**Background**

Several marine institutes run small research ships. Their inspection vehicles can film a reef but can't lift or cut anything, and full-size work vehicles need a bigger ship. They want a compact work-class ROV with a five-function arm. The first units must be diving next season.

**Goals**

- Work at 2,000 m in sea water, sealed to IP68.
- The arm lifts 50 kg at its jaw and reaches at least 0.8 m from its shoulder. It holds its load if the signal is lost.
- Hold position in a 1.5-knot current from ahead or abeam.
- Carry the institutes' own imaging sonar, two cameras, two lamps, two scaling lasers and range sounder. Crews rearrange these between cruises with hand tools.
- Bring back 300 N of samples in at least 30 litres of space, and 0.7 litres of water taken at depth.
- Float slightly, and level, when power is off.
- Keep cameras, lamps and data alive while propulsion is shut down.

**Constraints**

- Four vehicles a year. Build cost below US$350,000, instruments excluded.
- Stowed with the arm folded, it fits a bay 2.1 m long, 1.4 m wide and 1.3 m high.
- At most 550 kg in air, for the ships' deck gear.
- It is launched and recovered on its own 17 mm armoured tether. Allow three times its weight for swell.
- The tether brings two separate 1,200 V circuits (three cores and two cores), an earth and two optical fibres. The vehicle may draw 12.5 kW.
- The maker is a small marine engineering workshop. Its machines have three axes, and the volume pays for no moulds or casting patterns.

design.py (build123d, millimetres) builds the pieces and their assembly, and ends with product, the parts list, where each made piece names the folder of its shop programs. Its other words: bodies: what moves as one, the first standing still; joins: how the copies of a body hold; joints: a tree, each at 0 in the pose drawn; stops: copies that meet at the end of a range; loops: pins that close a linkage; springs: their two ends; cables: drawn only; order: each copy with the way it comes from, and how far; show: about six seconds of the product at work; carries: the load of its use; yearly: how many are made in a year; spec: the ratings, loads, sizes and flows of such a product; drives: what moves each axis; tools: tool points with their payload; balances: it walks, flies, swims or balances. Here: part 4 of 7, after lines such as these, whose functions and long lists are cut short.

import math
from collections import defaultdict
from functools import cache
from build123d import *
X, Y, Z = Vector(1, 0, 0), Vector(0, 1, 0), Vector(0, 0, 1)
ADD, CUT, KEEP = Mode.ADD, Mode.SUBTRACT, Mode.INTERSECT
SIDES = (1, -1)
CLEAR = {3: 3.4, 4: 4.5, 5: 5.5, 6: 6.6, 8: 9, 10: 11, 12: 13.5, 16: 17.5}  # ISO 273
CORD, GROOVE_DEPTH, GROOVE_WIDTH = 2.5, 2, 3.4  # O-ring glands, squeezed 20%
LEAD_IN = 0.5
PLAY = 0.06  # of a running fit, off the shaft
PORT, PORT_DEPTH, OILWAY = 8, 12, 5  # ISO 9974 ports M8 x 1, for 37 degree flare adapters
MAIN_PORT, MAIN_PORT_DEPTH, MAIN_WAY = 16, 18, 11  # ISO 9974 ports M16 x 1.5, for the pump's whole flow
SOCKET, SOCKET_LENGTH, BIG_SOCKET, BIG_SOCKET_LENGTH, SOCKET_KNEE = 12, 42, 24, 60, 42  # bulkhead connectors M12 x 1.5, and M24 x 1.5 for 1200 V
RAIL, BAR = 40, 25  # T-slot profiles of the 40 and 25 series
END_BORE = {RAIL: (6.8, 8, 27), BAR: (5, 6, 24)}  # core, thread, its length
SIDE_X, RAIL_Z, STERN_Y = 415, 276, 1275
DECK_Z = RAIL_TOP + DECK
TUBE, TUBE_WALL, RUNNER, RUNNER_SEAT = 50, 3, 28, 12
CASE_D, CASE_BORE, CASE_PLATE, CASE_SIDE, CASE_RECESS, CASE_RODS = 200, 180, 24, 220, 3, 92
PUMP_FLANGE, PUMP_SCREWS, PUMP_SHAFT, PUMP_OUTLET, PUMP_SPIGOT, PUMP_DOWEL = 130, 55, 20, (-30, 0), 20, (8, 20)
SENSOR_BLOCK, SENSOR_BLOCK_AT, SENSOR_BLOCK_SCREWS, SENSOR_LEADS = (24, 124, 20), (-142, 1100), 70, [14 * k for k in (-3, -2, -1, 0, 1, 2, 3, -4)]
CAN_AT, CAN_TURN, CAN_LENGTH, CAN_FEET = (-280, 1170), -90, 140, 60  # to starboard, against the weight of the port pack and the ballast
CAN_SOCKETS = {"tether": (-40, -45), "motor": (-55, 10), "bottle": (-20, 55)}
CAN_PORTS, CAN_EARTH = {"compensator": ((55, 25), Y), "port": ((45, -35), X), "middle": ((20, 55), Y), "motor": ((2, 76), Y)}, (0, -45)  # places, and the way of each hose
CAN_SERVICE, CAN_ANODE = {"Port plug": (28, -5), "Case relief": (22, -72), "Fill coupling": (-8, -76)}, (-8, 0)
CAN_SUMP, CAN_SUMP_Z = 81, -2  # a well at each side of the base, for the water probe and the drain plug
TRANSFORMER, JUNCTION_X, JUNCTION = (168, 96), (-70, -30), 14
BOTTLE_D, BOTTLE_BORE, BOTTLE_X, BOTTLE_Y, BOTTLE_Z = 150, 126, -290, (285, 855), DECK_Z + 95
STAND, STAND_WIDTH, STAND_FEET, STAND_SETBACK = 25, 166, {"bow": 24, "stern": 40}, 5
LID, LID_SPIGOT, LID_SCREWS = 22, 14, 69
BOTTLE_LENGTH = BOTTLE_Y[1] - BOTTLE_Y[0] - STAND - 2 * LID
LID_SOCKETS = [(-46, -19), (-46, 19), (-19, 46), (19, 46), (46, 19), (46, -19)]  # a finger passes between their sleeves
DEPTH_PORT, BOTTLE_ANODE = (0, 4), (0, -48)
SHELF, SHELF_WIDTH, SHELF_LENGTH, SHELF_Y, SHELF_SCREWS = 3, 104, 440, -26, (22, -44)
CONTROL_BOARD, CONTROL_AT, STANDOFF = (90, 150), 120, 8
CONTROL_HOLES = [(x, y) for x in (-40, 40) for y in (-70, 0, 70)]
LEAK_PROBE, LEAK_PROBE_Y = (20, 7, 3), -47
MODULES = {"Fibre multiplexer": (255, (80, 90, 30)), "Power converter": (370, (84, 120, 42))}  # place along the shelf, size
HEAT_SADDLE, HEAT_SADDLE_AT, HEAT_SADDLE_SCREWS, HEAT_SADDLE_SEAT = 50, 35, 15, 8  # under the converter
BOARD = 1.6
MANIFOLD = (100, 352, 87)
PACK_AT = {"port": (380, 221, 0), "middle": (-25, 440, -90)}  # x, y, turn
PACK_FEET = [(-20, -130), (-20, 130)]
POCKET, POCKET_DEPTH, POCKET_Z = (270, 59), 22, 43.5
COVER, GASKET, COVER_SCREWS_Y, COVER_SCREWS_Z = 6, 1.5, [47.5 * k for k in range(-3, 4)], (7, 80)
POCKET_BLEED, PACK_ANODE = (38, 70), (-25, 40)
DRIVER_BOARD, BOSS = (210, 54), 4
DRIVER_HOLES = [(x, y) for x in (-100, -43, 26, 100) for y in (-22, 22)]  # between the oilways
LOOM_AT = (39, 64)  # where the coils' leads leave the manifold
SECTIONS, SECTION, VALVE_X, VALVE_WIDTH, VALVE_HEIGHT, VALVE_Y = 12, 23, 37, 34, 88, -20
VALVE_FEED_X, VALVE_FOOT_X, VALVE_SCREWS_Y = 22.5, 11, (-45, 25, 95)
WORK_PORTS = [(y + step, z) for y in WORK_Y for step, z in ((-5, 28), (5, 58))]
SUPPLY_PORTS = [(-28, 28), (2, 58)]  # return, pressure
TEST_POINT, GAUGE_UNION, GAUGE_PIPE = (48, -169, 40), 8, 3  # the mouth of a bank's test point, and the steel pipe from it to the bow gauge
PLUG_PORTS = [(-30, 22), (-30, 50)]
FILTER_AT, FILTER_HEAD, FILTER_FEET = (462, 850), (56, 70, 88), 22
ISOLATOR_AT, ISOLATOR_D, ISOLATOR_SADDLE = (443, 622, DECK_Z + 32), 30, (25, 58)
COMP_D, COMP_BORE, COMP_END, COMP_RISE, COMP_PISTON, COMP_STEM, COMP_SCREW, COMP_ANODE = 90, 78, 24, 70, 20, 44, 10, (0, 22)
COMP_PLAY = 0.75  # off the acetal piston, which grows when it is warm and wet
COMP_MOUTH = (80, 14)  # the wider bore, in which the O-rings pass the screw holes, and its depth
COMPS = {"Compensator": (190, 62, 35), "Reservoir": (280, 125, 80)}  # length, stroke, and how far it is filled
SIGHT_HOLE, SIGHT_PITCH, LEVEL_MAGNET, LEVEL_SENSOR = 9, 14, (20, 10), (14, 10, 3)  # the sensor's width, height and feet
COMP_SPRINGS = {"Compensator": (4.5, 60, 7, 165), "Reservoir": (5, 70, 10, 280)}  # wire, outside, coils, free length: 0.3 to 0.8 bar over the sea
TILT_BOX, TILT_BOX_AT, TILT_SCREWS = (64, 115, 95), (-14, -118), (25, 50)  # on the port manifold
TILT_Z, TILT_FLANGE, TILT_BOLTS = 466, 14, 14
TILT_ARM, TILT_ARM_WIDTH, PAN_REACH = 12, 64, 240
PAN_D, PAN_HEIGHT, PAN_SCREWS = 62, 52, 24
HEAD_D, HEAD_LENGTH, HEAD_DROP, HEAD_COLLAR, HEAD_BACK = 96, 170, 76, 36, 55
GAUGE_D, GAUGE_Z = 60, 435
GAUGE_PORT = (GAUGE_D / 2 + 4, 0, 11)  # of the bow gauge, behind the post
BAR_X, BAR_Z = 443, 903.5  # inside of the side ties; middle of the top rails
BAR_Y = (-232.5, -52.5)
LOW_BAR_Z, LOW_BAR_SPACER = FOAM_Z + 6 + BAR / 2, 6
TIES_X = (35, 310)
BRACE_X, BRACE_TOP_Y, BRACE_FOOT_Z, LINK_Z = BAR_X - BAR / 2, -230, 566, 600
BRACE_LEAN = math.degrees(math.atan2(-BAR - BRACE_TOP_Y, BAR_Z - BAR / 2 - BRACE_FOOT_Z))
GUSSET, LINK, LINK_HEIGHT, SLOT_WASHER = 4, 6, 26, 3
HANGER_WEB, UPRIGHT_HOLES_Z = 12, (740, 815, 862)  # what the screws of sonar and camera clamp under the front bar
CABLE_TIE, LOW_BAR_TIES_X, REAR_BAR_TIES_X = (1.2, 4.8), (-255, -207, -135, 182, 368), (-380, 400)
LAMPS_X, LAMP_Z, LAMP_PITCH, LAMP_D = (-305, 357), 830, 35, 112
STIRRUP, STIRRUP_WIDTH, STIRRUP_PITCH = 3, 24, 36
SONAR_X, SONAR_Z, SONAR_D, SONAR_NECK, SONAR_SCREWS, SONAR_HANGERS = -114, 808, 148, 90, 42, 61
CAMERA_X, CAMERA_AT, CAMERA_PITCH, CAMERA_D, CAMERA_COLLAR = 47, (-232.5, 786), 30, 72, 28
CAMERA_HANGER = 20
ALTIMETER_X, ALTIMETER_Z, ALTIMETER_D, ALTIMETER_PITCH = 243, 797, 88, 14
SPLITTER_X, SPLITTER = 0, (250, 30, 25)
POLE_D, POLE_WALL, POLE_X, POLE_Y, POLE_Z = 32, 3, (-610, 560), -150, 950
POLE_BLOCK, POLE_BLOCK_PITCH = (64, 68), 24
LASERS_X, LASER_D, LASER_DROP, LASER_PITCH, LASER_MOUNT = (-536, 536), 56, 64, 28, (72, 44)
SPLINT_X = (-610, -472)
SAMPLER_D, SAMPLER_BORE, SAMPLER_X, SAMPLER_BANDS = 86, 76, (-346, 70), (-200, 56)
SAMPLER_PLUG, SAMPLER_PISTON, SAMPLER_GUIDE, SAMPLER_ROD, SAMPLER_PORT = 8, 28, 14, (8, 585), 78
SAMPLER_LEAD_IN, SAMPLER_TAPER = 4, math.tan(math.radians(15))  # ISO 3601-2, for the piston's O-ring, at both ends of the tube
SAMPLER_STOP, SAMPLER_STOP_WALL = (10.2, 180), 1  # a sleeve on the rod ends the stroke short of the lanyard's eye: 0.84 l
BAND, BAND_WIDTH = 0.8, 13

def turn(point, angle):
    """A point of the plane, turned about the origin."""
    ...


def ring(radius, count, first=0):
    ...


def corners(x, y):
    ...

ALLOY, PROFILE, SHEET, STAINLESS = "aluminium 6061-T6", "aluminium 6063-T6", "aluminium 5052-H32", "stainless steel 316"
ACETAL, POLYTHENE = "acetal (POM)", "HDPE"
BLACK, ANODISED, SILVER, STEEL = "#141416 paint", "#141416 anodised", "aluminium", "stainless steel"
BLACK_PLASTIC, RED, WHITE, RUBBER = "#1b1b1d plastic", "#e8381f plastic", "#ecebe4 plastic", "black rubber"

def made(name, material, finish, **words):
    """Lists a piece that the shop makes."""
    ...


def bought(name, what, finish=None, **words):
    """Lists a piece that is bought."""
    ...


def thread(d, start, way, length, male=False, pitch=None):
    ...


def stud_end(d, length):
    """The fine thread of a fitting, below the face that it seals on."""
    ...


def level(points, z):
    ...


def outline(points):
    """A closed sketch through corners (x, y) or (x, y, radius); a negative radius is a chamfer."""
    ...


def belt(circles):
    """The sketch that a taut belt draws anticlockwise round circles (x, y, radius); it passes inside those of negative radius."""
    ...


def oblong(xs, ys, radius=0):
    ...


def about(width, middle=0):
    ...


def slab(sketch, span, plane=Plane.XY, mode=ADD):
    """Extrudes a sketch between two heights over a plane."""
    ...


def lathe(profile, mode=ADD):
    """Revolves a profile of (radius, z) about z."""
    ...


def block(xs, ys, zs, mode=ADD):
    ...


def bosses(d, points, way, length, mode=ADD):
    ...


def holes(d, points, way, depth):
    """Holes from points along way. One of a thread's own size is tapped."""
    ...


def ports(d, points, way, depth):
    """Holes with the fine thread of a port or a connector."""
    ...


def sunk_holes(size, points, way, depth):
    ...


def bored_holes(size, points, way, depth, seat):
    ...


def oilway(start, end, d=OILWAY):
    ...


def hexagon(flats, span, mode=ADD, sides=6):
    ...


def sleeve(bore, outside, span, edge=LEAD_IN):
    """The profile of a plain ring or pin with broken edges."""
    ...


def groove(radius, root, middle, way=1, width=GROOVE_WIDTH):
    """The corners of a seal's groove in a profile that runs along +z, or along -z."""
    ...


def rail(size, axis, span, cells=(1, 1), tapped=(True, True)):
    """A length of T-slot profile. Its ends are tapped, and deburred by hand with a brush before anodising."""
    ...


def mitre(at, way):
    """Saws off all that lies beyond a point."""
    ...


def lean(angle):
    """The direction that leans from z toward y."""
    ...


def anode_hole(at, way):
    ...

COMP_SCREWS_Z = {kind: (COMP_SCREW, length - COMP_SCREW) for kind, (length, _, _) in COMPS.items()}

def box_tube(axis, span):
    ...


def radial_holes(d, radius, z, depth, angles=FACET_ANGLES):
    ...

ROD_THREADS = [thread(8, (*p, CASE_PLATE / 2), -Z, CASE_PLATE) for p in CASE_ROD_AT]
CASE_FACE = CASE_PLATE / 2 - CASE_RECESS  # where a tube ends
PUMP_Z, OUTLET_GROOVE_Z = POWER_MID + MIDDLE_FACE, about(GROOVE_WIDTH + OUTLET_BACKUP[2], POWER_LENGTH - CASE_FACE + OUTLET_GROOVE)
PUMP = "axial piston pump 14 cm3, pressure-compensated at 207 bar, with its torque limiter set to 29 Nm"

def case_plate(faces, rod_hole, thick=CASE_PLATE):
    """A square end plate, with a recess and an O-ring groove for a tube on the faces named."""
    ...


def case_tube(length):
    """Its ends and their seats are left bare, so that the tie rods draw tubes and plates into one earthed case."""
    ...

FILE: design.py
@bought("Pump shaft", PUMP, "steel", grams=300)
def make_pump_shaft():
    with BuildPart() as part:
        lathe(sleeve(0, PUMP_SHAFT - 0.04, (PUMP_Z + 30, PUMP_Z + 149.9)))
        block(about(PUMP_SHAFT), (PUMP_SHAFT / 2 - 2, PUMP_SHAFT), (PUMP_Z + 30, PUMP_Z + 54), CUT)
    return part.part


# ================================================================ transformer can


@made("Can base", ALLOY, ANODISED, threads=ROD_THREADS)
def make_can_base():
    with BuildPart() as part:
        case_plate([1], 8)
        holes(10, [(0, 0, CASE_FACE)], -Z, 17)
        holes(8, [(s * CAN_FEET, s * CAN_FEET, -CASE_PLATE / 2) for s in SIDES], Z, 16)
        for side, d, depth in ((1, SOCKET, 16), (-1, PORT, PORT_DEPTH)):
            mouth = [(side * CASE_SIDE / 2, 0, CAN_SUMP_Z)]
            ports(d, mouth, -X * side, depth)
            holes(6.5, mouth, -X * side, CASE_SIDE / 2 - CAN_SUMP)
            holes(15, [(side * CAN_SUMP, 0, CASE_FACE)], -Z, CASE_FACE - CAN_SUMP_Z + 4)
    return part.part


@made("Can lid", ALLOY, ANODISED)
def make_can_lid():
    with BuildPart() as part:
        case_plate([-1], CLEAR[8])
        for name, at in CAN_SOCKETS.items():
            ports(SOCKET if name == "bottle" else BIG_SOCKET, [(*at, CASE_PLATE / 2)], -Z, CASE_PLATE)
        ports(PORT, level([*(at for at, _ in CAN_PORTS.values()), *CAN_SERVICE.values()], CASE_PLATE / 2), -Z, CASE_PLATE)
        anode_hole((*CAN_ANODE, CASE_PLATE / 2), -Z)
        holes(5, [(*CAN_EARTH, -CASE_FACE)], Z, 12)
    return part.part


@made("Can tube", ALLOY, ANODISED)
def make_can_tube():
    with BuildPart() as part:
        case_tube(CAN_LENGTH)
    return part.part


@bought("Transformer", "potted toroidal transformer 1.5 kVA, 1200 V to 48 V, with fuse, and separate through terminals for the motor", "#30302c plastic", grams=11500)
def make_transformer():
    r, height = TRANSFORMER[0] / 2, TRANSFORMER[1]
    with BuildPart() as part:
        lathe([(CLEAR[10] / 2, 0), (r, 0, 12), (r, height, 12), (CLEAR[10] / 2, height)])
        block(JUNCTION_X, about(60), (height, height + JUNCTION))
    return part.part


@bought("Sensor block", "moulded seven-way splitter block, each lead on cores of its own, 600 bar", RUBBER, grams=105)
def make_sensor_block():
    """Gathers the leads of the water probes, the thermistor, the oil's temperature sensor and the level sensors."""
    width, length, height = SENSOR_BLOCK
    with BuildPart() as part:
        slab(oblong(about(width), about(2 * SENSOR_BLOCK_SCREWS + 16), 4), (0, height / 4))
        block(about(width), about(length), (0, height - 6))
        bosses(11, [(0, y, 0) for y in SENSOR_LEADS], Z, height)
        holes(CLEAR[5], [(0, s * SENSOR_BLOCK_SCREWS, 0) for s in SIDES], Z, height / 4)
    return part.part


# ================================================================ electronics bottle, along z from the stern; y is up
LID_SCREW_AT = ring(LID_SCREWS, 4, 45)


def lid_profile():
    r = BOTTLE_BORE / 2 - PLAY / 2
    return [(0, -LID), (BOTTLE_D / 2, -LID, -1), (BOTTLE_D / 2, 0, -LEAD_IN), (r, 0), *groove(r, BOTTLE_BORE / 2 - GROOVE_DEPTH, 7), (r, LID_SPIGOT, -1), (0, LID_SPIGOT)]


def bottle_lid():
    lathe(lid_profile())
    holes(CLEAR[5], level(LID_SCREW_AT, -LID), Z, LID)


@made("Stern lid", ALLOY, ANODISED)
def make_stern_lid():
    with BuildPart() as part:
        bottle_lid()
        ports(SOCKET, level([*LID_SOCKETS, DEPTH_PORT], -LID), Z, LID + LID_SPIGOT)
        anode_hole((*BOTTLE_ANODE, -LID), Z)
        holes(5, [(s * SHELF_SCREWS[0], SHELF_SCREWS[1], LID_SPIGOT) for s in SIDES], -Z, 14)
    return part.part


@made("Bow lid", ALLOY, ANODISED)
def make_bow_lid():
    with BuildPart() as part:
        bottle_lid()
        ports(SOCKET, [(0, 0, -LID)], Z, LID + LID_SPIGOT)
    return part.part


@made("Bottle tube", ALLOY, ANODISED)
def make_bottle_tube():
    """Its ends and the lids' flanges are left bare, so that all three share the anode."""
    with BuildPart() as part:
        mouth = [(BOTTLE_BORE / 2, 0, -1), (BOTTLE_BORE / 2, LID_SPIGOT + 4), (BOTTLE_BORE / 2 - 1, LID_SPIGOT + 5)]
        lathe([(BOTTLE_D / 2, 0, -1), (BOTTLE_D / 2, BOTTLE_LENGTH, -1), *[(r, BOTTLE_LENGTH - z, *edge) for r, z, *edge in mouth], *mouth[::-1]])
        for end, way in zip((0, BOTTLE_LENGTH), SIDES):
            holes(5, level(LID_SCREW_AT, end), Z * way, 18)
    return part.part


def bottle_stand(window, feet):
    half, foot = STAND_WIDTH / 2, DECK_Z - BOTTLE_Z
    slab(belt([(-half, foot, 0), (half, foot, 0), (0, 0, half)]), (0, STAND))
    holes(window, [(0, 0, STAND)], -Z, STAND)
    holes(8, [(s * feet, foot, STAND / 2) for s in SIDES], Y, 24)


@made("Bow stand", ACETAL, BLACK_PLASTIC)
def make_bow_stand():
    with BuildPart() as part:
        bottle_stand(36, STAND_FEET["bow"])
        bored_holes(5, level(LID_SCREW_AT, STAND), -Z, STAND, 6)
    return part.part


@made("Stern stand", ACETAL, BLACK_PLASTIC)
def make_stern_stand():
    """A ring round the tube, ahead of the lid, so that the plugs stand free."""
    with BuildPart() as part:
        bottle_stand(BOTTLE_D + 0.2, STAND_FEET["stern"])
    return part.part


@bought("Vent plug", "vacuum test and relief plug M12x1.5 with face seal", STEEL, material=STAINLESS, threads=stud_end(SOCKET, 12))
def make_vent_plug():
    with BuildPart() as part:
        lathe([(0, -12), (SOCKET / 2, -12, -0.5), (SOCKET / 2, 0), (16, 0), (16, 26, -2), (0, 26)])
        hexagon(8, (20, 26), CUT)
    return part.part


@bought("Depth sensor", "pressure transducer 250 bar, 4 to 20 mA, M12x1.5 with face seal, 24 V", STEEL, grams=45, threads=stud_end(SOCKET, 12))
def make_depth_sensor():
    with BuildPart() as part:
        lathe([(0, -12), (SOCKET / 2, -12, -0.5), (SOCKET / 2, 0), (9, 0), (9, 22, -1), (0, 22)])
        hexagon(18, (0, 6))
        holes(3, [(0, 0, 22)], -Z, 6)
    return part.part


@bought("Leak probe", "self-adhesive water contact probe with lead", WHITE, grams=2)
def make_leak_probe():
    with BuildPart() as part:
        slab(oblong(about(LEAK_PROBE[0]), about(LEAK_PROBE[1]), 1), (0, LEAK_PROBE[2]))
    return part.part


CONTROL_POSTS = [(x, CONTROL_AT + z) for x, z in CONTROL_HOLES]
MODULE_HOLES = {"Fibre multiplexer": about(MODULES["Fibre multiplexer"][1][1] - 20),
                "Power converter": [i * HEAT_SADDLE_AT + j * HEAT_SADDLE_SCREWS for i in SIDES for j in SIDES]}
MODULE_SCREWS = {name: [(0, at + z) for z in MODULE_HOLES[name]] for name, (at, _) in MODULES.items()}
SHELF_LIP = SHELF_SCREWS[1] - 8


@made("Shelf", SHEET, SILVER)
def make_shelf():
    """Slides out with the stern lid"""
    top, face, half, lip = SHELF_Y, LID_SPIGOT, SHELF_WIDTH / 2, SHELF_SCREWS[0] + 8
    root = face + 2 * SHELF
    with BuildPart() as part:
        slab(outline([(SHELF_LIP, face), (top, face, 2 * SHELF), (top, root + 1), (top - SHELF, root + 1), (top - SHELF, face + SHELF, SHELF), (SHELF_LIP, face + SHELF)]),
             about(2 * lip), Plane.YZ)
        slab(outline([(-lip, root), (lip, root), (lip, root + 8), (half, root + 26), (half, face + SHELF_LENGTH, 6), (-half, face + SHELF_LENGTH, 6),
                      (-half, root + 26), (-lip, root + 8)]), (-top, SHELF - top), Plane.XZ)
        holes(CLEAR[5], [(s * SHELF_SCREWS[0], SHELF_SCREWS[1], face) for s in SIDES], Z, SHELF)
        holes(3, [(x, top, z) for x, z in CONTROL_POSTS], -Y, SHELF)
        holes(CLEAR[4], [(x, top, z) for both in MODULE_SCREWS.values() for x, z in both], -Y, SHELF)
    return part.part


@made("Heat saddle", ALLOY, SILVER)
def make_heat_saddle():
    """Two carry the shelf under the converter, and lead its heat through a film of paste into the tube"""
    r, top = BOTTLE_BORE / 2 - 1 - PLAY, SHELF_Y - SHELF
    with BuildPart() as part:
        with BuildSketch() as segment:
            Circle(r)
            add(oblong(about(SHELF_WIDTH), (-BOTTLE_BORE, top)), mode=KEEP)
        slab(segment.sketch, about(HEAT_SADDLE))
        for d, depth in ((CLEAR[4], r + top), (8.5, r + top - HEAT_SADDLE_SEAT)):
            holes(d, [(0, -r, s * HEAT_SADDLE_SCREWS) for s in SIDES], Y, depth)
    return part.part


@made("Board spacer", ACETAL, WHITE)
def make_board_spacer():
    with BuildPart() as part:
        lathe(sleeve(CLEAR[3], 7, (0, STANDOFF), 0))
    return part.part


def module(name):
    width, length, height = MODULES[name][1]
    slab(oblong(about(width), about(length), 3), (0, height))
    holes(4, [(0, y, 0) for y in MODULE_HOLES[name]], Z, 8)


def module_threads(name):
    return [thread(4, (0, y, 0), Z, 8) for y in MODULE_HOLES[name]]


@bought("Fibre multiplexer", "fibre multiplexer for video, Ethernet and RS485, with compass, 24 V 8 W", "#2f6fb0 paint", grams=280, threads=module_threads("Fibre multiplexer"))
def make_fibre_multiplexer():
    with BuildPart() as part:
        module("Fibre multiplexer")
    return part.part


@bought("Power converter", "power supply 48 V AC to 24 V DC, 500 W, cooled through its base", "aluminium", grams=800, threads=module_threads("Power converter"))
def make_power_converter():
    with BuildPart() as part:
        module("Power converter")
    return part.part


def bare_board(size, screws):
    slab(oblong(about(size[0]), about(size[1]), 2), (0, BOARD))
    holes(3.2, level(screws, 0), Z, BOARD)


@made("Control board", "FR4", "green")
def make_control_board():
    with BuildPart() as part:
        bare_board(CONTROL_BOARD, CONTROL_HOLES)
    return part.part


@made("Valve board", "FR4", "green")
def make_valve_board():
    with BuildPart() as part:
        bare_board(DRIVER_BOARD, DRIVER_HOLES)
    return part.part


# ================================================================ valve packs: the cover faces +x, the work ports -x
PACK_HALF = (MANIFOLD[0] / 2, MANIFOLD[1] / 2)
POCKET_FLOOR = PACK_HALF[0] - POCKET_DEPTH
COVER_SCREW_AT = [(y, z) for y in COVER_SCREWS_Y for z in COVER_SCREWS_Z]
BOARD_BOSSES = [(y, POCKET_Z + z) for y, z in DRIVER_HOLES]
VALVE_LENGTH = (SECTIONS + 1) * SECTION
TILT_BOLT_AT = [(TILT_BOX_AT[0] + x, TILT_BOX_AT[1] + y) for x, y in corners(*TILT_SCREWS)]
PACK_SOCKET = (POCKET_FLOOR + 10, POCKET_Z)
POCKET_PORT = (PACK_SOCKET[0], 22)  # the pocket is full of oil, at the can's pressure
SUPPLY_Y = VALVE_Y + SECTION * SECTIONS / 2 + 27  # under the valve bank's inlet section
VALVE_BOLTS = ([(x, y) for x, y in zip((VALVE_X, POCKET_FLOOR - 9), about(VALVE_LENGTH - SECTION / 2, VALVE_Y))]  # clear of the pocket
               + [(VALVE_FOOT_X, y) for y in VALVE_SCREWS_Y] + [((SUPPLY_PORTS[0][0] + SUPPLY_PORTS[1][0]) / 2, SUPPLY_Y)])


@made("Manifold", ALLOY, ANODISED)
def make_manifold():
    (side, end), height = PACK_HALF, MANIFOLD[2]
    with BuildPart() as part:
        slab(oblong((-side, side), (-end, end), -LEAD_IN), (0, height))
        slab(oblong(about(POCKET[0]), about(POCKET[1], POCKET_Z), 6.5), (POCKET_FLOOR, side), Plane.YZ, CUT)
        for y, z in BOARD_BOSSES:
            edge = POCKET_Z + math.copysign(POCKET[1] / 2 + 1, z - POCKET_Z)
            slab(belt([(y, z, 4), (y, edge, 4)]), (POCKET_FLOOR, POCKET_FLOOR + BOSS), Plane.YZ)
        holes(3, [(POCKET_FLOOR + BOSS, y, z) for y, z in BOARD_BOSSES], -X, 10)
        holes(5, [(side, y, z) for y, z in COVER_SCREW_AT], -X, 14)
        ports(PORT, [(-side, y, z) for y, z in WORK_PORTS], X, PORT_DEPTH)
        holes(6.5, [(-side, y, z) for y, z in WORK_PORTS], X, side + VALVE_FEED_X + 0.5)
        for y, z in WORK_PORTS:
            oilway((VALVE_FEED_X, y, height), (VALVE_FEED_X, y, z), 5.7)
        ports(MAIN_PORT, [(x, end, z) for x, z in SUPPLY_PORTS], -Y, MAIN_PORT_DEPTH)
        for x, z in SUPPLY_PORTS:
            holes(MAIN_WAY, [(x, end, z)], -Y, end - SUPPLY_Y + 1)
            holes(MAIN_WAY, [(x, SUPPLY_Y, height)], -Z, height - z + 7)
        ports(PORT, [(POCKET_PORT[0], end, POCKET_PORT[1])], -Y, PORT_DEPTH)
        holes(5.5, [(POCKET_PORT[0], end, POCKET_PORT[1])], -Y, end - POCKET[0] / 2 + 2)
        ports(PORT, [(x, -end, z) for x, z in PLUG_PORTS], Y, PORT_DEPTH + 2)
        ports(SOCKET, [(PACK_SOCKET[0], end, PACK_SOCKET[1])], -Y, 18)
        holes(9, [(PACK_SOCKET[0], end, PACK_SOCKET[1])], -Y, end - POCKET[0] / 2 + 1)
        holes(10.5, [(*LOOM_AT, height)], -Z, 16)
        ports(PORT, [(POCKET_BLEED[0], end, POCKET_BLEED[1])], -Y, PORT_DEPTH)
        holes(4.5, [(POCKET_BLEED[0], end, POCKET_BLEED[1])], -Y, end - POCKET[0] / 2 + 5)
        anode_hole((*PACK_ANODE, height), -Z)
        holes(6, level(VALVE_BOLTS, height), -Z, 13)
        holes(5, level(TILT_BOLT_AT, height), -Z, 16)
        holes(8, level(PACK_FEET, 0), Z, 18)
    return part.part


def cover_plate(thick):
    slab(oblong(about(2 * COVER_SCREWS_Y[-1] + 16), (1, MANIFOLD[2] - 1), 4), (0, thick))
    holes(CLEAR[5], level(COVER_SCREW_AT, 0), Z, thick)


@made("Manifold cover", SHEET, ANODISED)
def make_manifold_cover():
    with BuildPart() as part:
        cover_plate(COVER)
    return part.part


@made("Manifold gasket", "rubber NBR", RUBBER)
def make_manifold_gasket():
    with BuildPart() as part:
        cover_plate(GASKET)
        slab(oblong(about(POCKET[0]), about(POCKET[1], POCKET_Z), 6.5), (0, GASKET), mode=CUT)
    return part.part


@bought("Valve bank", "12-section proportional valve bank with pilot checks, port reliefs, base seals and a self-sealing test point on its pressure gallery, 24 V 0.3 A coils, 207 bar", "#222226 paint", grams=5200)
def make_valve_bank():
    with BuildPart() as part:
        block((VALVE_FEED_X - 4.5, VALVE_X + VALVE_WIDTH / 2), about(VALVE_LENGTH, VALVE_Y), (0, 10))
        block((VALVE_FOOT_X - 7, VALVE_X), (VALVE_SCREWS_Y[0] - 8, SUPPLY_Y), (0, 10))
        block((-38, VALVE_X), (SUPPLY_Y - 24, SUPPLY_Y + 11), (0, 10))
        for k in range(SECTIONS):
            y = VALVE_Y + SECTION * (k - (SECTIONS - 1) / 2)
            slab(oblong(about(VALVE_WIDTH, VALVE_X), about(SECTION - 2, y), 3), (10, VALVE_HEIGHT - 4))
            bosses(15, [(VALVE_X, y, VALVE_HEIGHT - 4)], Z, 4)
        bosses(GAUGE_UNION, [TEST_POINT], Y, SECTION)
        holes(CLEAR[6], level(VALVE_BOLTS, 0), Z, 10)
    return part.part


FILTER_PORTS = {"inlet": (-FILTER_HEAD[0] / 2, 0, 66), "outlet aft": (-FILTER_HEAD[0] / 2, 0, 44), "relief": (-FILTER_HEAD[0] / 2, 0, 22)}


@bought("Filter", "pressure filter 10 micron with relief valve 230 bar", "#9a9a9c paint", grams=2100,
        threads=[thread(6, (0, s * FILTER_FEET, 0), Z, 14) for s in SIDES] + [thread(10, (-14, 0, 150), -Z, 12)])
def make_filter():
    width, length, height = FILTER_HEAD
    with BuildPart() as part:
        slab(belt([(-length / 2, 0, 0), (length / 2, 0, 0), (0, height - length / 2, length / 2)]), about(width), Plane.YZ)
        bosses(22, [(width / 2, 0, 24), (width / 2, 0, 62)], X, 5)
        bosses(44, [(0, -length / 2, 40)], -Y, 70)
        bosses(16, [(-14, 0, 70)], Z, 80)
        bosses(18, FILTER_PORTS.values(), -X, 18)
        bosses(11, [(-14, -length / 2 + 8, 72)], -Y, 30)
        holes(10, [(-14, 0, 150)], -Z, 12)
        holes(6, [(0, s * FILTER_FEET, 0) for s in SIDES], Z, 14)
    return part.part


def gauge(stem):
    lathe([(0, 0), (GAUGE_D / 2, 0, -2), (GAUGE_D / 2, 26, -1), (GAUGE_D / 2 - 3, 26), (GAUGE_D / 2 - 3, 23), (0, 23)])
    block((-1, 1), (-6, 22), (23, 24))
    for angle in range(-45, 226, 30):
        bosses(1.6, [(*turn((GAUGE_D / 2 - 6, 0), angle), 23)], Z, 0.6)
    bosses(10, [stem[0]], stem[1], stem[2])


@bought("Bow gauge", f"oil-filled pressure gauge 250 bar, back stud M10, side union for {GAUGE_PIPE} mm pipe", BLACK, grams=180, threads=[thread(10, (0, 0, 0), -Z, 10, True)])
def make_bow_gauge():
    with BuildPart() as part:
        gauge(((0, 0, 0), -Z, 10))
        bosses(GAUGE_UNION, [GAUGE_PORT], -X, 6)
    return part.part


@bought("Stern gauge", "oil-filled pressure gauge 250 bar, bottom stem M10", STEEL, grams=180, threads=[thread(10, (0, -GAUGE_D / 2 - 4, 11), -Y, 10, True)])
def make_stern_gauge():
    with BuildPart() as part:
        gauge(((0, -GAUGE_D / 2 + 2, 11), -Y, 16))
        bosses(15, [(0, -GAUGE_D / 2 + 2, 11)], -Y, 6)
    return part.part


@bought("Isolation valve", "in-line flow fuse that shuts on a burst hose, 207 bar", STEEL, grams=520)
def make_isolation_valve():
    with BuildPart() as part:
        lathe([(0, -110), (7, -110), (7, -60), (ISOLATOR_D / 2, -52), (ISOLATOR_D / 2, 30, -2), (7, 30), (7, 50), (0, 50)])
        for z in (-102, -80):
            hexagon(20, (z, z + 14))
    return part.part


@made("Valve saddle", POLYTHENE, RED)
def make_valve_saddle():
    """A slit clamp; its screw goes down into the rail."""
    (thick, height), bolt, foot = ISOLATOR_SADDLE, SIDE_X - ISOLATOR_AT[0], DECK_Z - ISOLATOR_AT[2]
    with BuildPart() as part:
        slab(oblong((bolt - 11, 21), (foot, foot + height), 2), about(thick))
        holes(ISOLATOR_D, [(0, 0, thick / 2)], -Z, thick)
        block((bolt - 11, 0), about(2), about(thick), CUT)
        holes(CLEAR[6], [(bolt, foot, 0)], Y, height)
    return part.part


# compensators and reservoirs, along z from the oil end


def comp_spring_z(kind):
    length, _, fill = COMPS[kind]
    return COMP_END + fill + COMP_PISTON, length - COMP_END


def comp_piston_length(kind):
    length, stroke, _ = COMPS[kind]
    return length - 2 * COMP_END - stroke


def comp_radial_holes(d, z, depth):
    radial_holes(d, COMP_D / 2, z, depth, (30, 150, 270))


def comp_tube(kind):
    """Three sight holes lie on the sea's side: rightly filled, the end of the piston's white stem stands in the middle one."""
    (length, _, fill), (wide, depth) = COMPS[kind], COMP_MOUTH
    mouth = [(wide / 2, 0, -1), (wide / 2, depth), (COMP_BORE / 2, depth + 2)]
    lathe([(COMP_D / 2, 0, -1), (COMP_D / 2, length, -1), *[(r, length - z, *edge) for r, z, *edge in mouth], *mouth[::-1]])
    for z in COMP_SCREWS_Z[kind]:
        comp_radial_holes(CLEAR[6], z, 9)
    for k in (-1, 0, 1):
        radial_holes(SIGHT_HOLE, COMP_D / 2, COMP_END + fill + comp_piston_length(kind) + k * SIGHT_PITCH, 9, [90])


@made("Compensator tube", ALLOY, ANODISED)
def make_compensator_tube():
    with BuildPart() as part:
        comp_tube("Compensator")
    return part.part


@made("Reservoir tube", ALLOY, ANODISED)
def make_reservoir_tube():
    with BuildPart() as part:
        comp_tube("Reservoir")
    return part.part


def comp_end_profile():
    r, wide, step = COMP_BORE / 2 - PLAY, COMP_MOUTH[0] / 2 - PLAY, COMP_MOUTH[1]
    return [(0, 0), (wide, 0, -1), (wide, step, -0.3), (r, step), *groove(r, COMP_BORE / 2 - GROOVE_DEPTH, COMP_END - 5), (r, COMP_END, -LEAD_IN), (0, COMP_END)]


@made("Compensator end", ALLOY, ANODISED)
def make_compensator_end():
    """One takes the hose; the other, without its O-ring, seats the spring, carries the anode and lets the sea in."""
    with BuildPart() as part:
        lathe(comp_end_profile())
        ports(PORT, [(0, 0, 0)], Z, COMP_END)
        comp_radial_holes(6, COMP_SCREW, 24)
        anode_hole((*COMP_ANODE, 0), Z)
    return part.part


@made("Reservoir end", ALLOY, ANODISED)
def make_reservoir_end():
    """Its port passes what the rams give and take with little loss."""
    with BuildPart() as part:
        lathe(comp_end_profile())
        ports(MAIN_PORT, [(0, 0, 0)], Z, COMP_END)
        comp_radial_holes(6, COMP_SCREW, 24)
    return part.part


@bought("Level magnet", "neodymium disc magnet {}x{}, countersunk for M4, nickel plated".format(*LEVEL_MAGNET), "steel", grams=22)
def make_level_magnet():
    with BuildPart() as part:
        lathe(sleeve(0, LEVEL_MAGNET[0], (0, LEVEL_MAGNET[1])))
        sunk_holes(4, [(0, 0, 0)], Z, LEVEL_MAGNET[1])
    return part.part


LEVEL_GAUGE = "potted magnetic position sensor, {} mm between its screws, 3000 m, 24 V, output 0.5 to 4.5 V"


def level_sensor(kind):
    """Lies along a tube at +x, under two of its screws, and follows the magnet in the piston."""
    (width, height, foot), (first, last), r = LEVEL_SENSOR, COMP_SCREWS_Z[kind], COMP_D / 2
    block((r, r + foot), about(width), (first - 8, last + 8))
    block((r, r + height), about(width), (first + 10, last - 10))
    holes(CLEAR[6], [(r, 0, z) for z in (first, last)], X, foot)


@bought("Compensator sensor", LEVEL_GAUGE.format(COMPS["Compensator"][0] - 2 * COMP_SCREW), BLACK_PLASTIC, grams=45)
def make_compensator_sensor():
    with BuildPart() as part:
        level_sensor("Compensator")
    return part.part


@bought("Reservoir sensor", LEVEL_GAUGE.format(COMPS["Reservoir"][0] - 2 * COMP_SCREW), BLACK_PLASTIC, grams=70)
def make_reservoir_sensor():
    with BuildPart() as part:
        level_sensor("Reservoir")
    return part.part


def comp_piston(kind):
    """Its stem guides the spring, and stops it before the coils touch."""
    r, end, pocket, floor = (COMP_BORE - COMP_PLAY) / 2, comp_piston_length(kind), LEVEL_MAGNET[0] / 2 + 0.25, LEVEL_MAGNET[1] + 1
    lathe([(0, floor), (pocket, floor), (pocket, 0), (r, 0, -1), *groove(r, COMP_BORE / 2 - GROOVE_DEPTH, COMP_PISTON / 2), (r, COMP_PISTON, -1),
           (COMP_STEM / 2, COMP_PISTON), (COMP_STEM / 2, end, -1), (0, end)])
    holes(4, [(0, 0, 0)], Z, floor + 14)


@made("Compensator piston", ACETAL, WHITE)
def make_compensator_piston():
    with BuildPart() as part:
        comp_piston("Compensator")
    return part.part


@made("Reservoir piston", ACETAL, WHITE)
def make_reservoir_piston():
    with BuildPart() as part:
        comp_piston("Reservoir")
    return part.part


def comp_spring(kind):
    (wire, outside, _, _), (start, end) = COMP_SPRINGS[kind], comp_spring_z(kind)
    lathe(sleeve(outside - 2 * wire, outside, (0, end - start), 0))


@made("Compensator spring", "stainless spring steel 301", STEEL)
def make_compensator_spring():
    with BuildPart() as part:
        comp_spring("Compensator")
    return part.part


@made("Reservoir spring", "stainless spring steel 301", STEEL)
def make_reservoir_spring():
    with BuildPart() as part:
        comp_spring("Reservoir")
    return part.part


@made("Compensator saddle", POLYTHENE, RED)
def make_compensator_saddle():
    with BuildPart() as part:
        slab(oblong(about(COMP_D - 10), (-COMP_RISE, -26), 2), about(20))
        holes(COMP_D, [(0, 0, 10)], -Z, 20)
        holes(CLEAR[6], [(0, -COMP_RISE, 0)], Y, COMP_RISE - 26)
    return part.part


# ================================================================ camera head
TILT_DRIVE = "hydraulic rotary vane actuator 19 Nm, 200 degrees, foot mounted"
PAN_DRIVE = "hydraulic rotary vane actuator 19 Nm, 200 degrees, flange mounted"
TILT_AXIS = (PACK_AT["port"][0] + TILT_BOX_AT[0] - TILT_BOX[0] / 2, PACK_AT["port"][1] + TILT_BOX_AT[1], TILT_Z)  # where it leaves the box
TILT_BOLT_RING = corners(TILT_BOLTS, TILT_BOLTS)
TILT_TOP = DECK_Z + MANIFOLD[2] + TILT_BOX[2] - TILT_Z


@bought("Tilt actuator", TILT_DRIVE, BLACK, grams=1900, threads=[thread(10, (TILT_BOX[0] / 2 + 2, -TILT_BOX[1] / 2, GAUGE_Z - TILT_Z), Y, 12)])
def make_tilt_actuator():
    width, length, height = TILT_BOX
    with BuildPart() as part:
        slab(oblong((0, width), about(length), 6), (TILT_TOP - height, TILT_TOP))
        holes(20.06, [(0, 0, 0)], X, 50)
        bored_holes(5, [(width / 2 + x, y, TILT_TOP) for x, y in corners(*TILT_SCREWS)], -Z, height, 5)
        holes(10, [(width / 2 + 2, -length / 2, GAUGE_Z - TILT_Z)], Y, 12)
        bosses(11, [(width / 2, length / 2, z) for z in (-20, 10)], Y, 16)
    return part.part


@bought("Tilt shaft", TILT_DRIVE, STEEL, grams=300, threads=[thread(5, (-TILT_FLANGE, y, z), X, 12) for y, z in TILT_BOLT_RING])
def make_tilt_shaft():
    with BuildPart() as part:
        bosses(20, [(-1, 0, 0)], X, 50.9)
        bosses(52, [(-TILT_FLANGE, 0, 0)], X, TILT_FLANGE - 1)
        holes(5, [(-TILT_FLANGE, y, z) for y, z in TILT_BOLT_RING], X, 12)
    return part.part


@made("Tilt arm", ALLOY, ANODISED)
def make_tilt_arm():
    root, half = -TILT_FLANGE, TILT_ARM_WIDTH / 2
    with BuildPart() as part:
        slab(belt([(-PAN_REACH, 0, half), (root, -half, 0), (root, half, 0)]), about(TILT_ARM))
        block((root - TILT_ARM, root), (-half, half), about(48))
        holes(CLEAR[5], [(root, y, z) for y, z in TILT_BOLT_RING], -X, TILT_ARM)
        holes(34, [(-PAN_REACH, 0, TILT_ARM / 2)], -Z, TILT_ARM)
        sunk_holes(5, [(x - PAN_REACH, y, -TILT_ARM / 2) for x, y in ring(PAN_SCREWS, 4, 45)], Z, TILT_ARM)
        slab(oblong((-PAN_REACH + 42, root - 34), about(32), 10), about(TILT_ARM), mode=CUT)
    return part.part

@bought("Pan actuator", PAN_DRIVE, BLACK, grams=700, threads=[thread(5, (*p, 0), Z, 12) for p in ring(PAN_SCREWS, 4, 45)])
def make_pan_actuator():
    with BuildPart() as part:
        lathe([(15.03, 0), (PAN_D / 2, 0), (PAN_D / 2, PAN_HEIGHT, -4), (0, PAN_HEIGHT), (0, 40), (15.03, 40)])
        holes(5, level(ring(PAN_SCREWS, 4, 45), 0), Z, 12)
        bosses(11, [(24, s * 9, 30) for s in SIDES], X, 22)
    return part.part


HEAD_TOP = HEAD_D / 2 + 16  # the collar's flat, over the camera's axis
PAN_SHAFT_END = HEAD_TOP - HEAD_DROP - TILT_ARM / 2


@bought("Pan shaft", PAN_DRIVE, STEEL, grams=300, threads=[thread(5, (0, s * 9, PAN_SHAFT_END), Z, 14) for s in SIDES])
def make_pan_shaft():
    with BuildPart() as part:
        lathe(sleeve(0, 30, (PAN_SHAFT_END, 39.9)))
        holes(5, [(0, s * 9, PAN_SHAFT_END) for s in SIDES], Z, 14)
    return part.part


def slit_collar(d, width, wall, flat):
    """A clamp ring along z with a flat at +y, and two ears at -y that a screw along x draws together."""
    r = d / 2 + wall
    with BuildSketch() as sketch:
        add(belt([(0, 0, r), (18, flat - 3, 3), (-18, flat - 3, 3)]))
        add(oblong(about(26), (-r - 15, -r + 6), 2))
        fillet([v for v in sketch.vertices() if -r - 1 < v.Y < -r + 6], 4.5)
    slab(sketch.sketch, about(width))
    holes(d, [(0, 0, width / 2)], -Z, width)
    block(about(2), (-r - 15, 0), about(width), CUT)
    holes(CLEAR[5], [(13, -r - 8, 0)], -X, 13)
    holes(5, [(-13, -r - 8, 0)], X, 13)


@made("Head collar", ALLOY, ANODISED)
def make_head_collar():
    with BuildPart() as part:
        slit_collar(HEAD_D, HEAD_COLLAR, 7, HEAD_TOP)
        bored_holes(5, [(0, HEAD_D / 2 - 1, s * 9) for s in SIDES], Y, 17, 7)
        holes(11, [(0, -HEAD_D / 2 - 22, s * 9) for s in SIDES], Y, 30)  # a way for the key
    return part.part


def camera_profile(d, length, window):
    r, half = d / 2, length / 2
    return [(0, -half - 24), (7, -half - 24), (9, -half), (r, -half, -4), (r, half, -2), (window / 2, half), (window / 2, half - 4), (0, half - 4)]


@bought("Head camera", "subsea zoom camera, 3000 m, 24 V 12 W", BLACK, grams=2000)
def make_head_camera():
    with BuildPart() as part:
        lathe(camera_profile(HEAD_D, HEAD_LENGTH, HEAD_D - 18))
    return part.part


# ================================================================ light bar
BAR_BOTTOM, BAR_TOP = BAR_Z - BAR / 2, BAR_Z + BAR / 2
TIE_X, TIE_Z = BAR_X + BAR / 2, BAR_Z - BAR / 2  # middle of a side tie
BRACE_LENGTH = (BAR_BOTTOM - BRACE_FOOT_Z) / math.cos(math.radians(BRACE_LEAN))
CAMERA_HANGER_X = CAMERA_X - CAMERA_D / 2 - 16 - CAMERA_HANGER / 2


def brace_y(z):
    return BRACE_TOP_Y + (BAR_BOTTOM - z) * math.tan(math.radians(BRACE_LEAN))


def bar_rail():
    rail(BAR, "X", about(2 * BAR_X))
    holes(CLEAR[6], [(x, -BAR / 2, 0) for x in TIES_X], Y, BAR)


@made("Front bar", PROFILE, SILVER)
def make_front_bar():
    with BuildPart() as part:
        bar_rail()
    return part.part


@made("Rear bar", PROFILE, SILVER)
def make_rear_bar():
    with BuildPart() as part:
        bar_rail()
    return part.part


@made("Low bar", PROFILE, SILVER)
def make_low_bar():
    with BuildPart() as part:
        rail(BAR, "X", about(2 * BAR_X))
        holes(CLEAR[6], [(s * BRACE_X, 0, BAR / 2) for s in SIDES], -Z, BAR)
    return part.part


@made("Side tie", PROFILE, SILVER)
def make_side_tie():
    with BuildPart() as part:
        rail(BAR, "Y", (BAR_Y[0] - BAR / 2, BAR_Y[1] + BAR / 2), (2, 1), tapped=(False, False))
        holes(6, [(0, BAR_Y[0] - BAR / 2, BAR / 2)], Y, END_BORE[BAR][2])
        holes(CLEAR[6], [(BAR / 2, y, BAR / 2) for y in BAR_Y], -X, BAR)
        holes(CLEAR[5], [(BAR / 2, y, -BAR / 2) for y in (brace_y(TIE_Z - BAR / 2), BAR_Y[1])], -X, BAR)
    return part.part


@made("Middle tie", PROFILE, SILVER)
def make_middle_tie():
    with BuildPart() as part:
        rail(BAR, "Y", (BAR_Y[0] + BAR / 2, BAR_Y[1] - BAR / 2))
    return part.part


@made("Upright", PROFILE, SILVER)
def make_upright():
    with BuildPart() as part:
        rail(BAR, "Z", (LOW_BAR_Z + BAR / 2, BAR_BOTTOM), tapped=(True, False))
        holes(CLEAR[6], [(0, -BAR / 2, z) for z in UPRIGHT_HOLES_Z], Y, BAR)
    return part.part


@made("Brace", PROFILE, SILVER)
def make_brace():
    """Along z from its foot."""
    with BuildPart() as part:
        rail(BAR, "Z", (-2 * BAR, BRACE_LENGTH + BAR), tapped=(False, False))
        mitre((0, 0, 0), lean(90 + BRACE_LEAN))
        mitre((0, 0, BRACE_LENGTH), lean(BRACE_LEAN))
    return part.part


@made("Brace link", ALLOY, SILVER)
def make_brace_link():
    """Steps out from the post's side to the brace's."""
    step = BAR_X - SIDE_X - BAR / 2
    with BuildPart() as part:
        slab(outline([(0, -22), (0, 25), (step + LINK, 25), (step + LINK, brace_y(LINK_Z) - 12), (step, brace_y(LINK_Z) - 12), (step, -22)]), about(LINK_HEIGHT))
        bored_holes(5, [(step + LINK, s * BAR / 2, 0) for s in SIDES], -X, step + LINK, 3.5)
        holes(CLEAR[5], [(step + LINK, brace_y(LINK_Z), 0)], -X, LINK)
    return part.part


@made("Gusset", SHEET, SILVER)
def make_gusset():
    with BuildPart() as part:
        slab(oblong(about(2 * BAR), about(2 * BAR), 3), about(GUSSET))
        holes(CLEAR[6], [(s * BAR / 2, BAR / 2, GUSSET / 2) for s in SIDES], -Z, GUSSET)
    return part.part


JOINT_PLATE_Y = (brace_y(LOW_BAR_Z), (brace_y(LOW_BAR_Z) + BAR_Y[1]) / 2, BAR_Y[1])  # its three screws


@made("Joining plate", SHEET, SILVER)
def make_joining_plate():
    """Ties a brace to the end of the low bar."""
    with BuildPart() as part:
        slab(oblong((JOINT_PLATE_Y[0] - BAR / 2, JOINT_PLATE_Y[2] + BAR / 2), about(BAR), 3), about(GUSSET))
        for size, y in zip((5, 5, 6), JOINT_PLATE_Y):
            holes(CLEAR[size], [(y, 0, GUSSET / 2)], -Z, GUSSET)
    return part.part


@bought("Cable tie", "cable tie 4.8 mm", BLACK_PLASTIC, material="PA6", flexible=True)
def make_cable_tie():
    thick, width = CABLE_TIE
    with BuildPart() as part:
        slab(oblong(about(BAR + 2 * thick), about(BAR + 2 * thick), BAR / 10 + thick), about(width))
        block(about(8), (BAR / 2, BAR / 2 + 5), about(width + 3))
        slab(oblong(about(BAR), about(BAR), BAR / 10), about(width), mode=CUT)
    return part.part


@made("Bar spacer", ALLOY, ANODISED)
def make_bar_spacer():
    with BuildPart() as part:
        lathe(sleeve(CLEAR[5], 22, (0, LOW_BAR_SPACER)))
    return part.part


@made("Slot washer", STAINLESS, STEEL)
def make_slot_washer():
    """Bridges a profile's slot under a screw's head."""
    with BuildPart() as part:
        lathe(sleeve(CLEAR[5], 12, (0, SLOT_WASHER), 0.3))
    return part.part


LAMP_PIVOT = -16  # behind the middle of the lamp's band


@made("Lamp stirrup", STAINLESS, STEEL)
def make_lamp_stirrup():
    """Its origin is the middle of its top face."""
    inner, drop = LAMP_D / 2, BAR_BOTTOM - LAMP_Z
    half = [(inner + STIRRUP, 0, 2 * STIRRUP), (inner + STIRRUP, -drop - 12), (inner, -drop - 12), (inner, -STIRRUP, STIRRUP)]
    with BuildPart() as part:
        slab(outline(half + [(-x, *rest) for x, *rest in half[::-1]]), about(STIRRUP_WIDTH), Plane.XZ)
        slab(belt([(0, -drop, STIRRUP_WIDTH / 2), (STIRRUP_WIDTH / 2, 1, 0), (-STIRRUP_WIDTH / 2, 1, 0)]), about(2 * LAMP_D), Plane.YZ, KEEP)
        holes(CLEAR[5], [(s * STIRRUP_PITCH, 0, 0) for s in SIDES], -Z, STIRRUP)
        holes(CLEAR[6], [(-LAMP_D, 0, -drop)], X, 2 * LAMP_D)
    return part.part


@bought("Lamp", "subsea LED lamp with guard, 3000 m, 24 V 80 W", "#26262b paint", grams=1100,
        threads=[thread(6, (s * LAMP_D / 2, 0, 0), -X * s, 14) for s in SIDES])
def make_lamp():
    """Shines along z; its origin lies between its pivots."""
    r, band = LAMP_D / 2, -LAMP_PIVOT
    with BuildPart() as part:
        lathe([(0, -72), (7, -72), (9, -48), (30, -48, 6), (44, -12), (r - 5, -8), (r - 5, band + 14), (r - 1, band + 14), (r - 1, band + 22, 8), (34, band + 50, 6),
               (22, band + 50), (20, band + 44), (0, band + 44)])
        hexagon(LAMP_D, (-9, band + 12), sides=12)
        for angle in range(0, 360, 30):
            slab(Rot(0, 0, angle) * oblong((31, 47), about(9), 3), (band + 22, band + 52), mode=CUT)
        radial_holes(5, r + 1, band + 2, 5, range(45, 360, 90))
        for side in SIDES:
            bosses(16, [(side * r, 0, 0)], -X * side, 10)
            block((side * r, side * 70), about(40), (-12, band + 13), CUT)
            holes(6, [(side * r, 0, 0)], -X * side, 14)
    return part.part


@made("Sonar bracket", ACETAL, WHITE)
def make_sonar_bracket():
    """Hangs by two ears; a key reaches their screws through the notches under them"""
    top = BAR_BOTTOM - SONAR_Z
    with BuildPart() as part:
        slab(belt([(0, 0, 70), (70, top, 0), (-70, top, 0)]), about(BAR))
        for side in SIDES:
            slab(oblong(sorted((side * 51, side * 80)), (28, top - HANGER_WEB), 4), about(BAR), mode=CUT)
        holes(SONAR_NECK + 1, [(0, 0, BAR / 2)], -Z, BAR)
        holes(CLEAR[6], level(corners(SONAR_SCREWS, SONAR_SCREWS), BAR / 2), -Z, BAR)
        holes(CLEAR[5], [(s * SONAR_HANGERS, top, 0) for s in SIDES], -Y, HANGER_WEB)
    return part.part


@bought("Sonar", "imaging sonar 900 kHz, 4000 m, 24 V 20 W", "#17181a plastic", grams=4300,
        threads=[thread(6, (*p, 0), Z, 14) for p in corners(SONAR_SCREWS, SONAR_SCREWS)])
def make_sonar():
    r = SONAR_D / 2
    with BuildPart() as part:
        lathe([(0, -134), (7, -134), (9, -110), (SONAR_NECK / 2, -110, -4), (SONAR_NECK / 2, 0), (r, 0, 10), (r, 84, 110), (50, 134, 12), (0, 138)])
        holes(6, level(corners(SONAR_SCREWS, SONAR_SCREWS), 0), Z, 14)
    return part.part


@bought("Bar camera", "subsea colour camera in titanium, 4000 m, 24 V 8 W", STEEL, grams=1500)
def make_bar_camera():
    with BuildPart() as part:
        lathe(camera_profile(CAMERA_D - 4, 190, CAMERA_D - 14))
        lathe([(30, 66), (CAMERA_D / 2 + 1, 66, -1), (CAMERA_D / 2 + 1, 101, -2), (31, 101), (30, 95)])
    return part.part


@made("Camera sleeve", "rubber EPDM", RUBBER)
def make_camera_sleeve():
    with BuildPart() as part:
        lathe(sleeve(CAMERA_D - 4, CAMERA_D + 4, (-34, 46), 0))
    return part.part


@made("Camera collar", ACETAL, BLACK_PLASTIC)
def make_camera_collar():
    flat = CAMERA_D / 2 + 16
    with BuildPart() as part:
        slit_collar(CAMERA_D + 4, CAMERA_COLLAR, 9, flat)
        holes(6, [(0, flat, 0)], -Y, 16)
    return part.part


@made("Camera hanger", ACETAL, BLACK_PLASTIC)
def make_camera_hanger():
    """Its screw goes up into the bar's slot from a window"""
    top = BAR_BOTTOM - CAMERA_AT[1]
    with BuildPart() as part:
        slab(belt([(0, 0, 16), (16, top, 0), (-16, top, 0)]), about(CAMERA_HANGER))
        bored_holes(6, [(0, 0, CAMERA_HANGER / 2)], -Z, CAMERA_HANGER, 7)
        slab(oblong(about(18), (top - HANGER_WEB - 38, top - HANGER_WEB), 3.5), about(CAMERA_HANGER), mode=CUT)
        holes(CLEAR[5], [(0, top, 0)], -Y, HANGER_WEB)
    return part.part


@bought("Altimeter", "subsea altimeter 200 kHz, 3000 m, 24 V 3 W", "#232325 plastic", grams=1000, threads=[thread(6, (0, ALTIMETER_D / 2, 0), -Y, 14)])
def make_altimeter():
    """An echo sounder; on this outfit it looks ahead, and gives the range to the wall or reef that the cameras survey."""
    r = ALTIMETER_D / 2
    with BuildPart() as part:
        lathe([(0, -58), (7, -58), (9, -36), (r, -36, -3), (r, 68, -2), (0, 68)])
        bosses(14, [(0, r, 0)], -Y, 5)
        holes(6, [(0, r, 0)], -Y, 14)
    return part.part


@made("Altimeter hanger", ALLOY, SILVER)
def make_altimeter_hanger():
    """A slice of the skids' box tube; a key reaches its screws from either end"""
    with BuildPart() as part:
        box_tube("Y", about(BAR))
        holes(CLEAR[5], [(s * ALTIMETER_PITCH, 0, TUBE / 2) for s in SIDES], -Z, TUBE_WALL)
        holes(CLEAR[6], [(0, 0, -TUBE / 2)], Z, TUBE_WALL)
    return part.part


SPLITTER_LEADS = [SPLITTER_X + 22 * (k - 4.5) for k in range(10)]
SPLITTER_SCREWS = [SPLITTER_X + s * (SPLITTER[0] / 2 - 8) for s in SIDES]


@bought("Cable splitter", "moulded ten-way splitter block, each lead on cores of its own, 600 bar", RUBBER, grams=350)
def make_cable_splitter():
    """Lies against the back of the low bar; its leads point aft."""
    length, depth, height = SPLITTER
    with BuildPart() as part:
        block(about(length, SPLITTER_X), (0, 8), about(height))
        block(about(length - 32, SPLITTER_X), (0, depth - 10), about(height))
        bosses(12, [(x, 0, 0) for x in SPLITTER_LEADS], Y, depth)
        holes(CLEAR[5], [(x, 0, 0) for x in SPLITTER_SCREWS], Y, 8)
    return part.part


@made("Pole", "PVC", WHITE)
def make_pole():
    with BuildPart() as part:
        lathe(sleeve(POLE_D - 2 * POLE_WALL, POLE_D, POLE_X, 0))
    return part.part


@made("Pole splint", "PVC", WHITE)
def make_pole_splint():
    with BuildPart() as part:
        lathe(sleeve(POLE_D - 2 * POLE_WALL, POLE_D, SPLINT_X, 0))
    return part.part


@made("Pole block", ACETAL, BLACK_PLASTIC)
def make_pole_block():
    (width, height), foot = POLE_BLOCK, BAR_TOP - POLE_Z
    with BuildPart() as part:
        slab(outline([(-width / 2, foot), (width / 2, foot), (width / 2, foot + height, 3), (-width / 2, foot + height, 3)]), about(BAR))
        holes(POLE_D, [(0, 0, BAR / 2)], -Z, BAR)
        block((0, width / 2), about(2), about(BAR), CUT)
        bored_holes(5, [(s * POLE_BLOCK_PITCH, foot + height, 0) for s in SIDES], -Y, height, 5)
    return part.part


def laser_mount(top):
    """The pole runs along x through its origin, and the laser along y."""
    width, depth = LASER_MOUNT
    block(about(width), about(depth), (-LASER_DROP - LASER_D / 2 - 8, top))
    holes(LASER_D + 0.1, [(0, -depth / 2, -LASER_DROP)], Y, depth)
    holes(4, [(width / 2, 0, -LASER_DROP)], -X, (width - LASER_D) / 2 + 1)


@made("Port laser mount", ACETAL, BLACK_PLASTIC)
def make_port_laser_mount():
    with BuildPart() as part:
        laser_mount(POLE_D / 2 + 12)
        holes(POLE_D + 0.1, [(-LASER_MOUNT[0] / 2, 0, 0)], X, LASER_MOUNT[0])
        holes(6, [(0, 0, POLE_D / 2 + 12)], -Z, 13)
    return part.part


SPLINT_AT = (-POLE_D, 0)  # ahead of the pole, in the mount's own y and z


@made("Starboard laser mount", ACETAL, BLACK_PLASTIC)
def make_starboard_laser_mount():
    """A saddle under pole and splint, drawn up by a band."""
    width, depth = LASER_MOUNT
    with BuildPart() as part:
        laser_mount(-POLE_D / 2)
        block(about(width), (SPLINT_AT[0] - 12, depth / 2), (-POLE_D / 2 - 12, -8))
        holes(POLE_D, [(-width / 2, y, 0) for y in (0, SPLINT_AT[0] - 0.1)], X, width)
        block((width / 2, width / 2 + 22), (SPLINT_AT[0] - 12, 12), (-POLE_D / 2 - 12, -POLE_D / 2))
    return part.part


@bought("Laser", "subsea scaling laser, class 3R, 3000 m, 24 V 1 W", "#2a2a2d paint", grams=480)
def make_laser():
    with BuildPart() as part:
        lathe([(0, -50), (6, -50), (8, -30), (LASER_D / 2, -30, -2), *groove(LASER_D / 2, LASER_D / 2 - 0.6, 118, 1, 1),
               (LASER_D / 2, 126, -1.5), (5, 126), (5, 122), (0, 122)])
        holes(9, [(0, LASER_D / 2, 72)], -Y, 2.5)
        slab(oblong((84, 114), about(16), 7), (LASER_D / 2 - 2, LASER_D / 2), Plane.ZX, CUT)
    return part.part


def band(circles, screw_at):
    """A worm-drive band along z, round the hull of some circles."""
    slab(belt([(x, y, r + BAND) for x, y, r in circles]), about(BAND_WIDTH))
    block(about(22, screw_at[0]), (screw_at[1] - 1, screw_at[1] + 9), about(BAND_WIDTH))
    bosses(8, [(screw_at[0] - 17, screw_at[1] + 5, 0)], X, 6)
    slab(belt(circles), about(BAND_WIDTH), mode=CUT)


@bought("Sampler band", "worm-drive hose clamp 90-120, A4", STEEL, material=STAINLESS, flexible=True)
def make_sampler_band():
    edge, bottom = BAR / 2 - BAR / 10, -SAMPLER_D / 2 - BAR + BAR / 10
    with BuildPart() as part:
        band([(0, 0, SAMPLER_D / 2), (-edge, bottom, BAR / 10), (edge, bottom, BAR / 10)], (0, SAMPLER_D / 2))
    return part.part


@bought("Pole band", "worm-drive hose clamp 50-70, A4", STEEL, material=STAINLESS)
def make_pole_band():
    bottom = -POLE_D / 2 - 12
    with BuildPart() as part:
        band([(0, 0, POLE_D / 2), (SPLINT_AT[0] - 0.1, 0, POLE_D / 2), (SPLINT_AT[0] - 12, bottom, 0.05), (12, bottom, 0.05)], (-6, POLE_D / 2))
    return part.part


# the sampler is a syringe, along z from its starboard end
SAMPLER_LENGTH, SAMPLER_FLARE = SAMPLER_X[1] - SAMPLER_X[0], SAMPLER_LEAD_IN * SAMPLER_TAPER
SAMPLER_NECK, SAMPLER_NOSE = (SAMPLER_D / 2 - 4.5, 40), 82
SAMPLER_STROKE = SAMPLER_LENGTH - SAMPLER_PLUG - SAMPLER_PISTON - SAMPLER_GUIDE - SAMPLER_STOP[1]


@made("Sampler tube", "acrylic", "clear")
def make_sampler_tube():
    end = [(SAMPLER_BORE / 2, SAMPLER_LEAD_IN, 2), (SAMPLER_BORE / 2 + SAMPLER_FLARE, 0, 0.3), (SAMPLER_D / 2, 0)]
    with BuildPart() as part:
        lathe([*end, *[(r, SAMPLER_LENGTH - z, *edge) for r, z, *edge in end[::-1]]])
        radial_holes(PORT, SAMPLER_D / 2, SAMPLER_PORT, 7, [0])
    return part.part


@made("Sampler plug", "acrylic", "clear")
def make_sampler_plug():
    r = SAMPLER_BORE / 2 - 0.05
    with BuildPart() as part:
        lathe([(0, -5), (SAMPLER_D / 2, -5, -1), (SAMPLER_D / 2, 0), (r + SAMPLER_FLARE, 0), (r, SAMPLER_LEAD_IN), (r, SAMPLER_PLUG, -LEAD_IN), (0, SAMPLER_PLUG)])
        holes(PORT, [(0, 0, -5)], Z, 5 + SAMPLER_PLUG)
    return part.part


@made("Sampler piston", ACETAL, "#2f9a86 plastic")
def make_sampler_piston():
    r = SAMPLER_BORE / 2 - 0.15
    with BuildPart() as part:
        lathe([(0, 0), (r, 0, -1), *groove(r, SAMPLER_BORE / 2 - GROOVE_DEPTH, 8), (r, SAMPLER_PISTON, -2), (0, SAMPLER_PISTON)])
        holes(SAMPLER_ROD[0], [(0, 0, SAMPLER_PISTON)], -Z, 22)
    return part.part


@made("Sampler rod", STAINLESS, STEEL, threads=[thread(SAMPLER_ROD[0], (0, 0, 0), Z, 18, True), thread(SAMPLER_ROD[0], (0, 0, SAMPLER_ROD[1]), -Z, 12, True)])
def make_sampler_rod():
    with BuildPart() as part:
        lathe(sleeve(0, SAMPLER_ROD[0], (0, SAMPLER_ROD[1])))
    return part.part
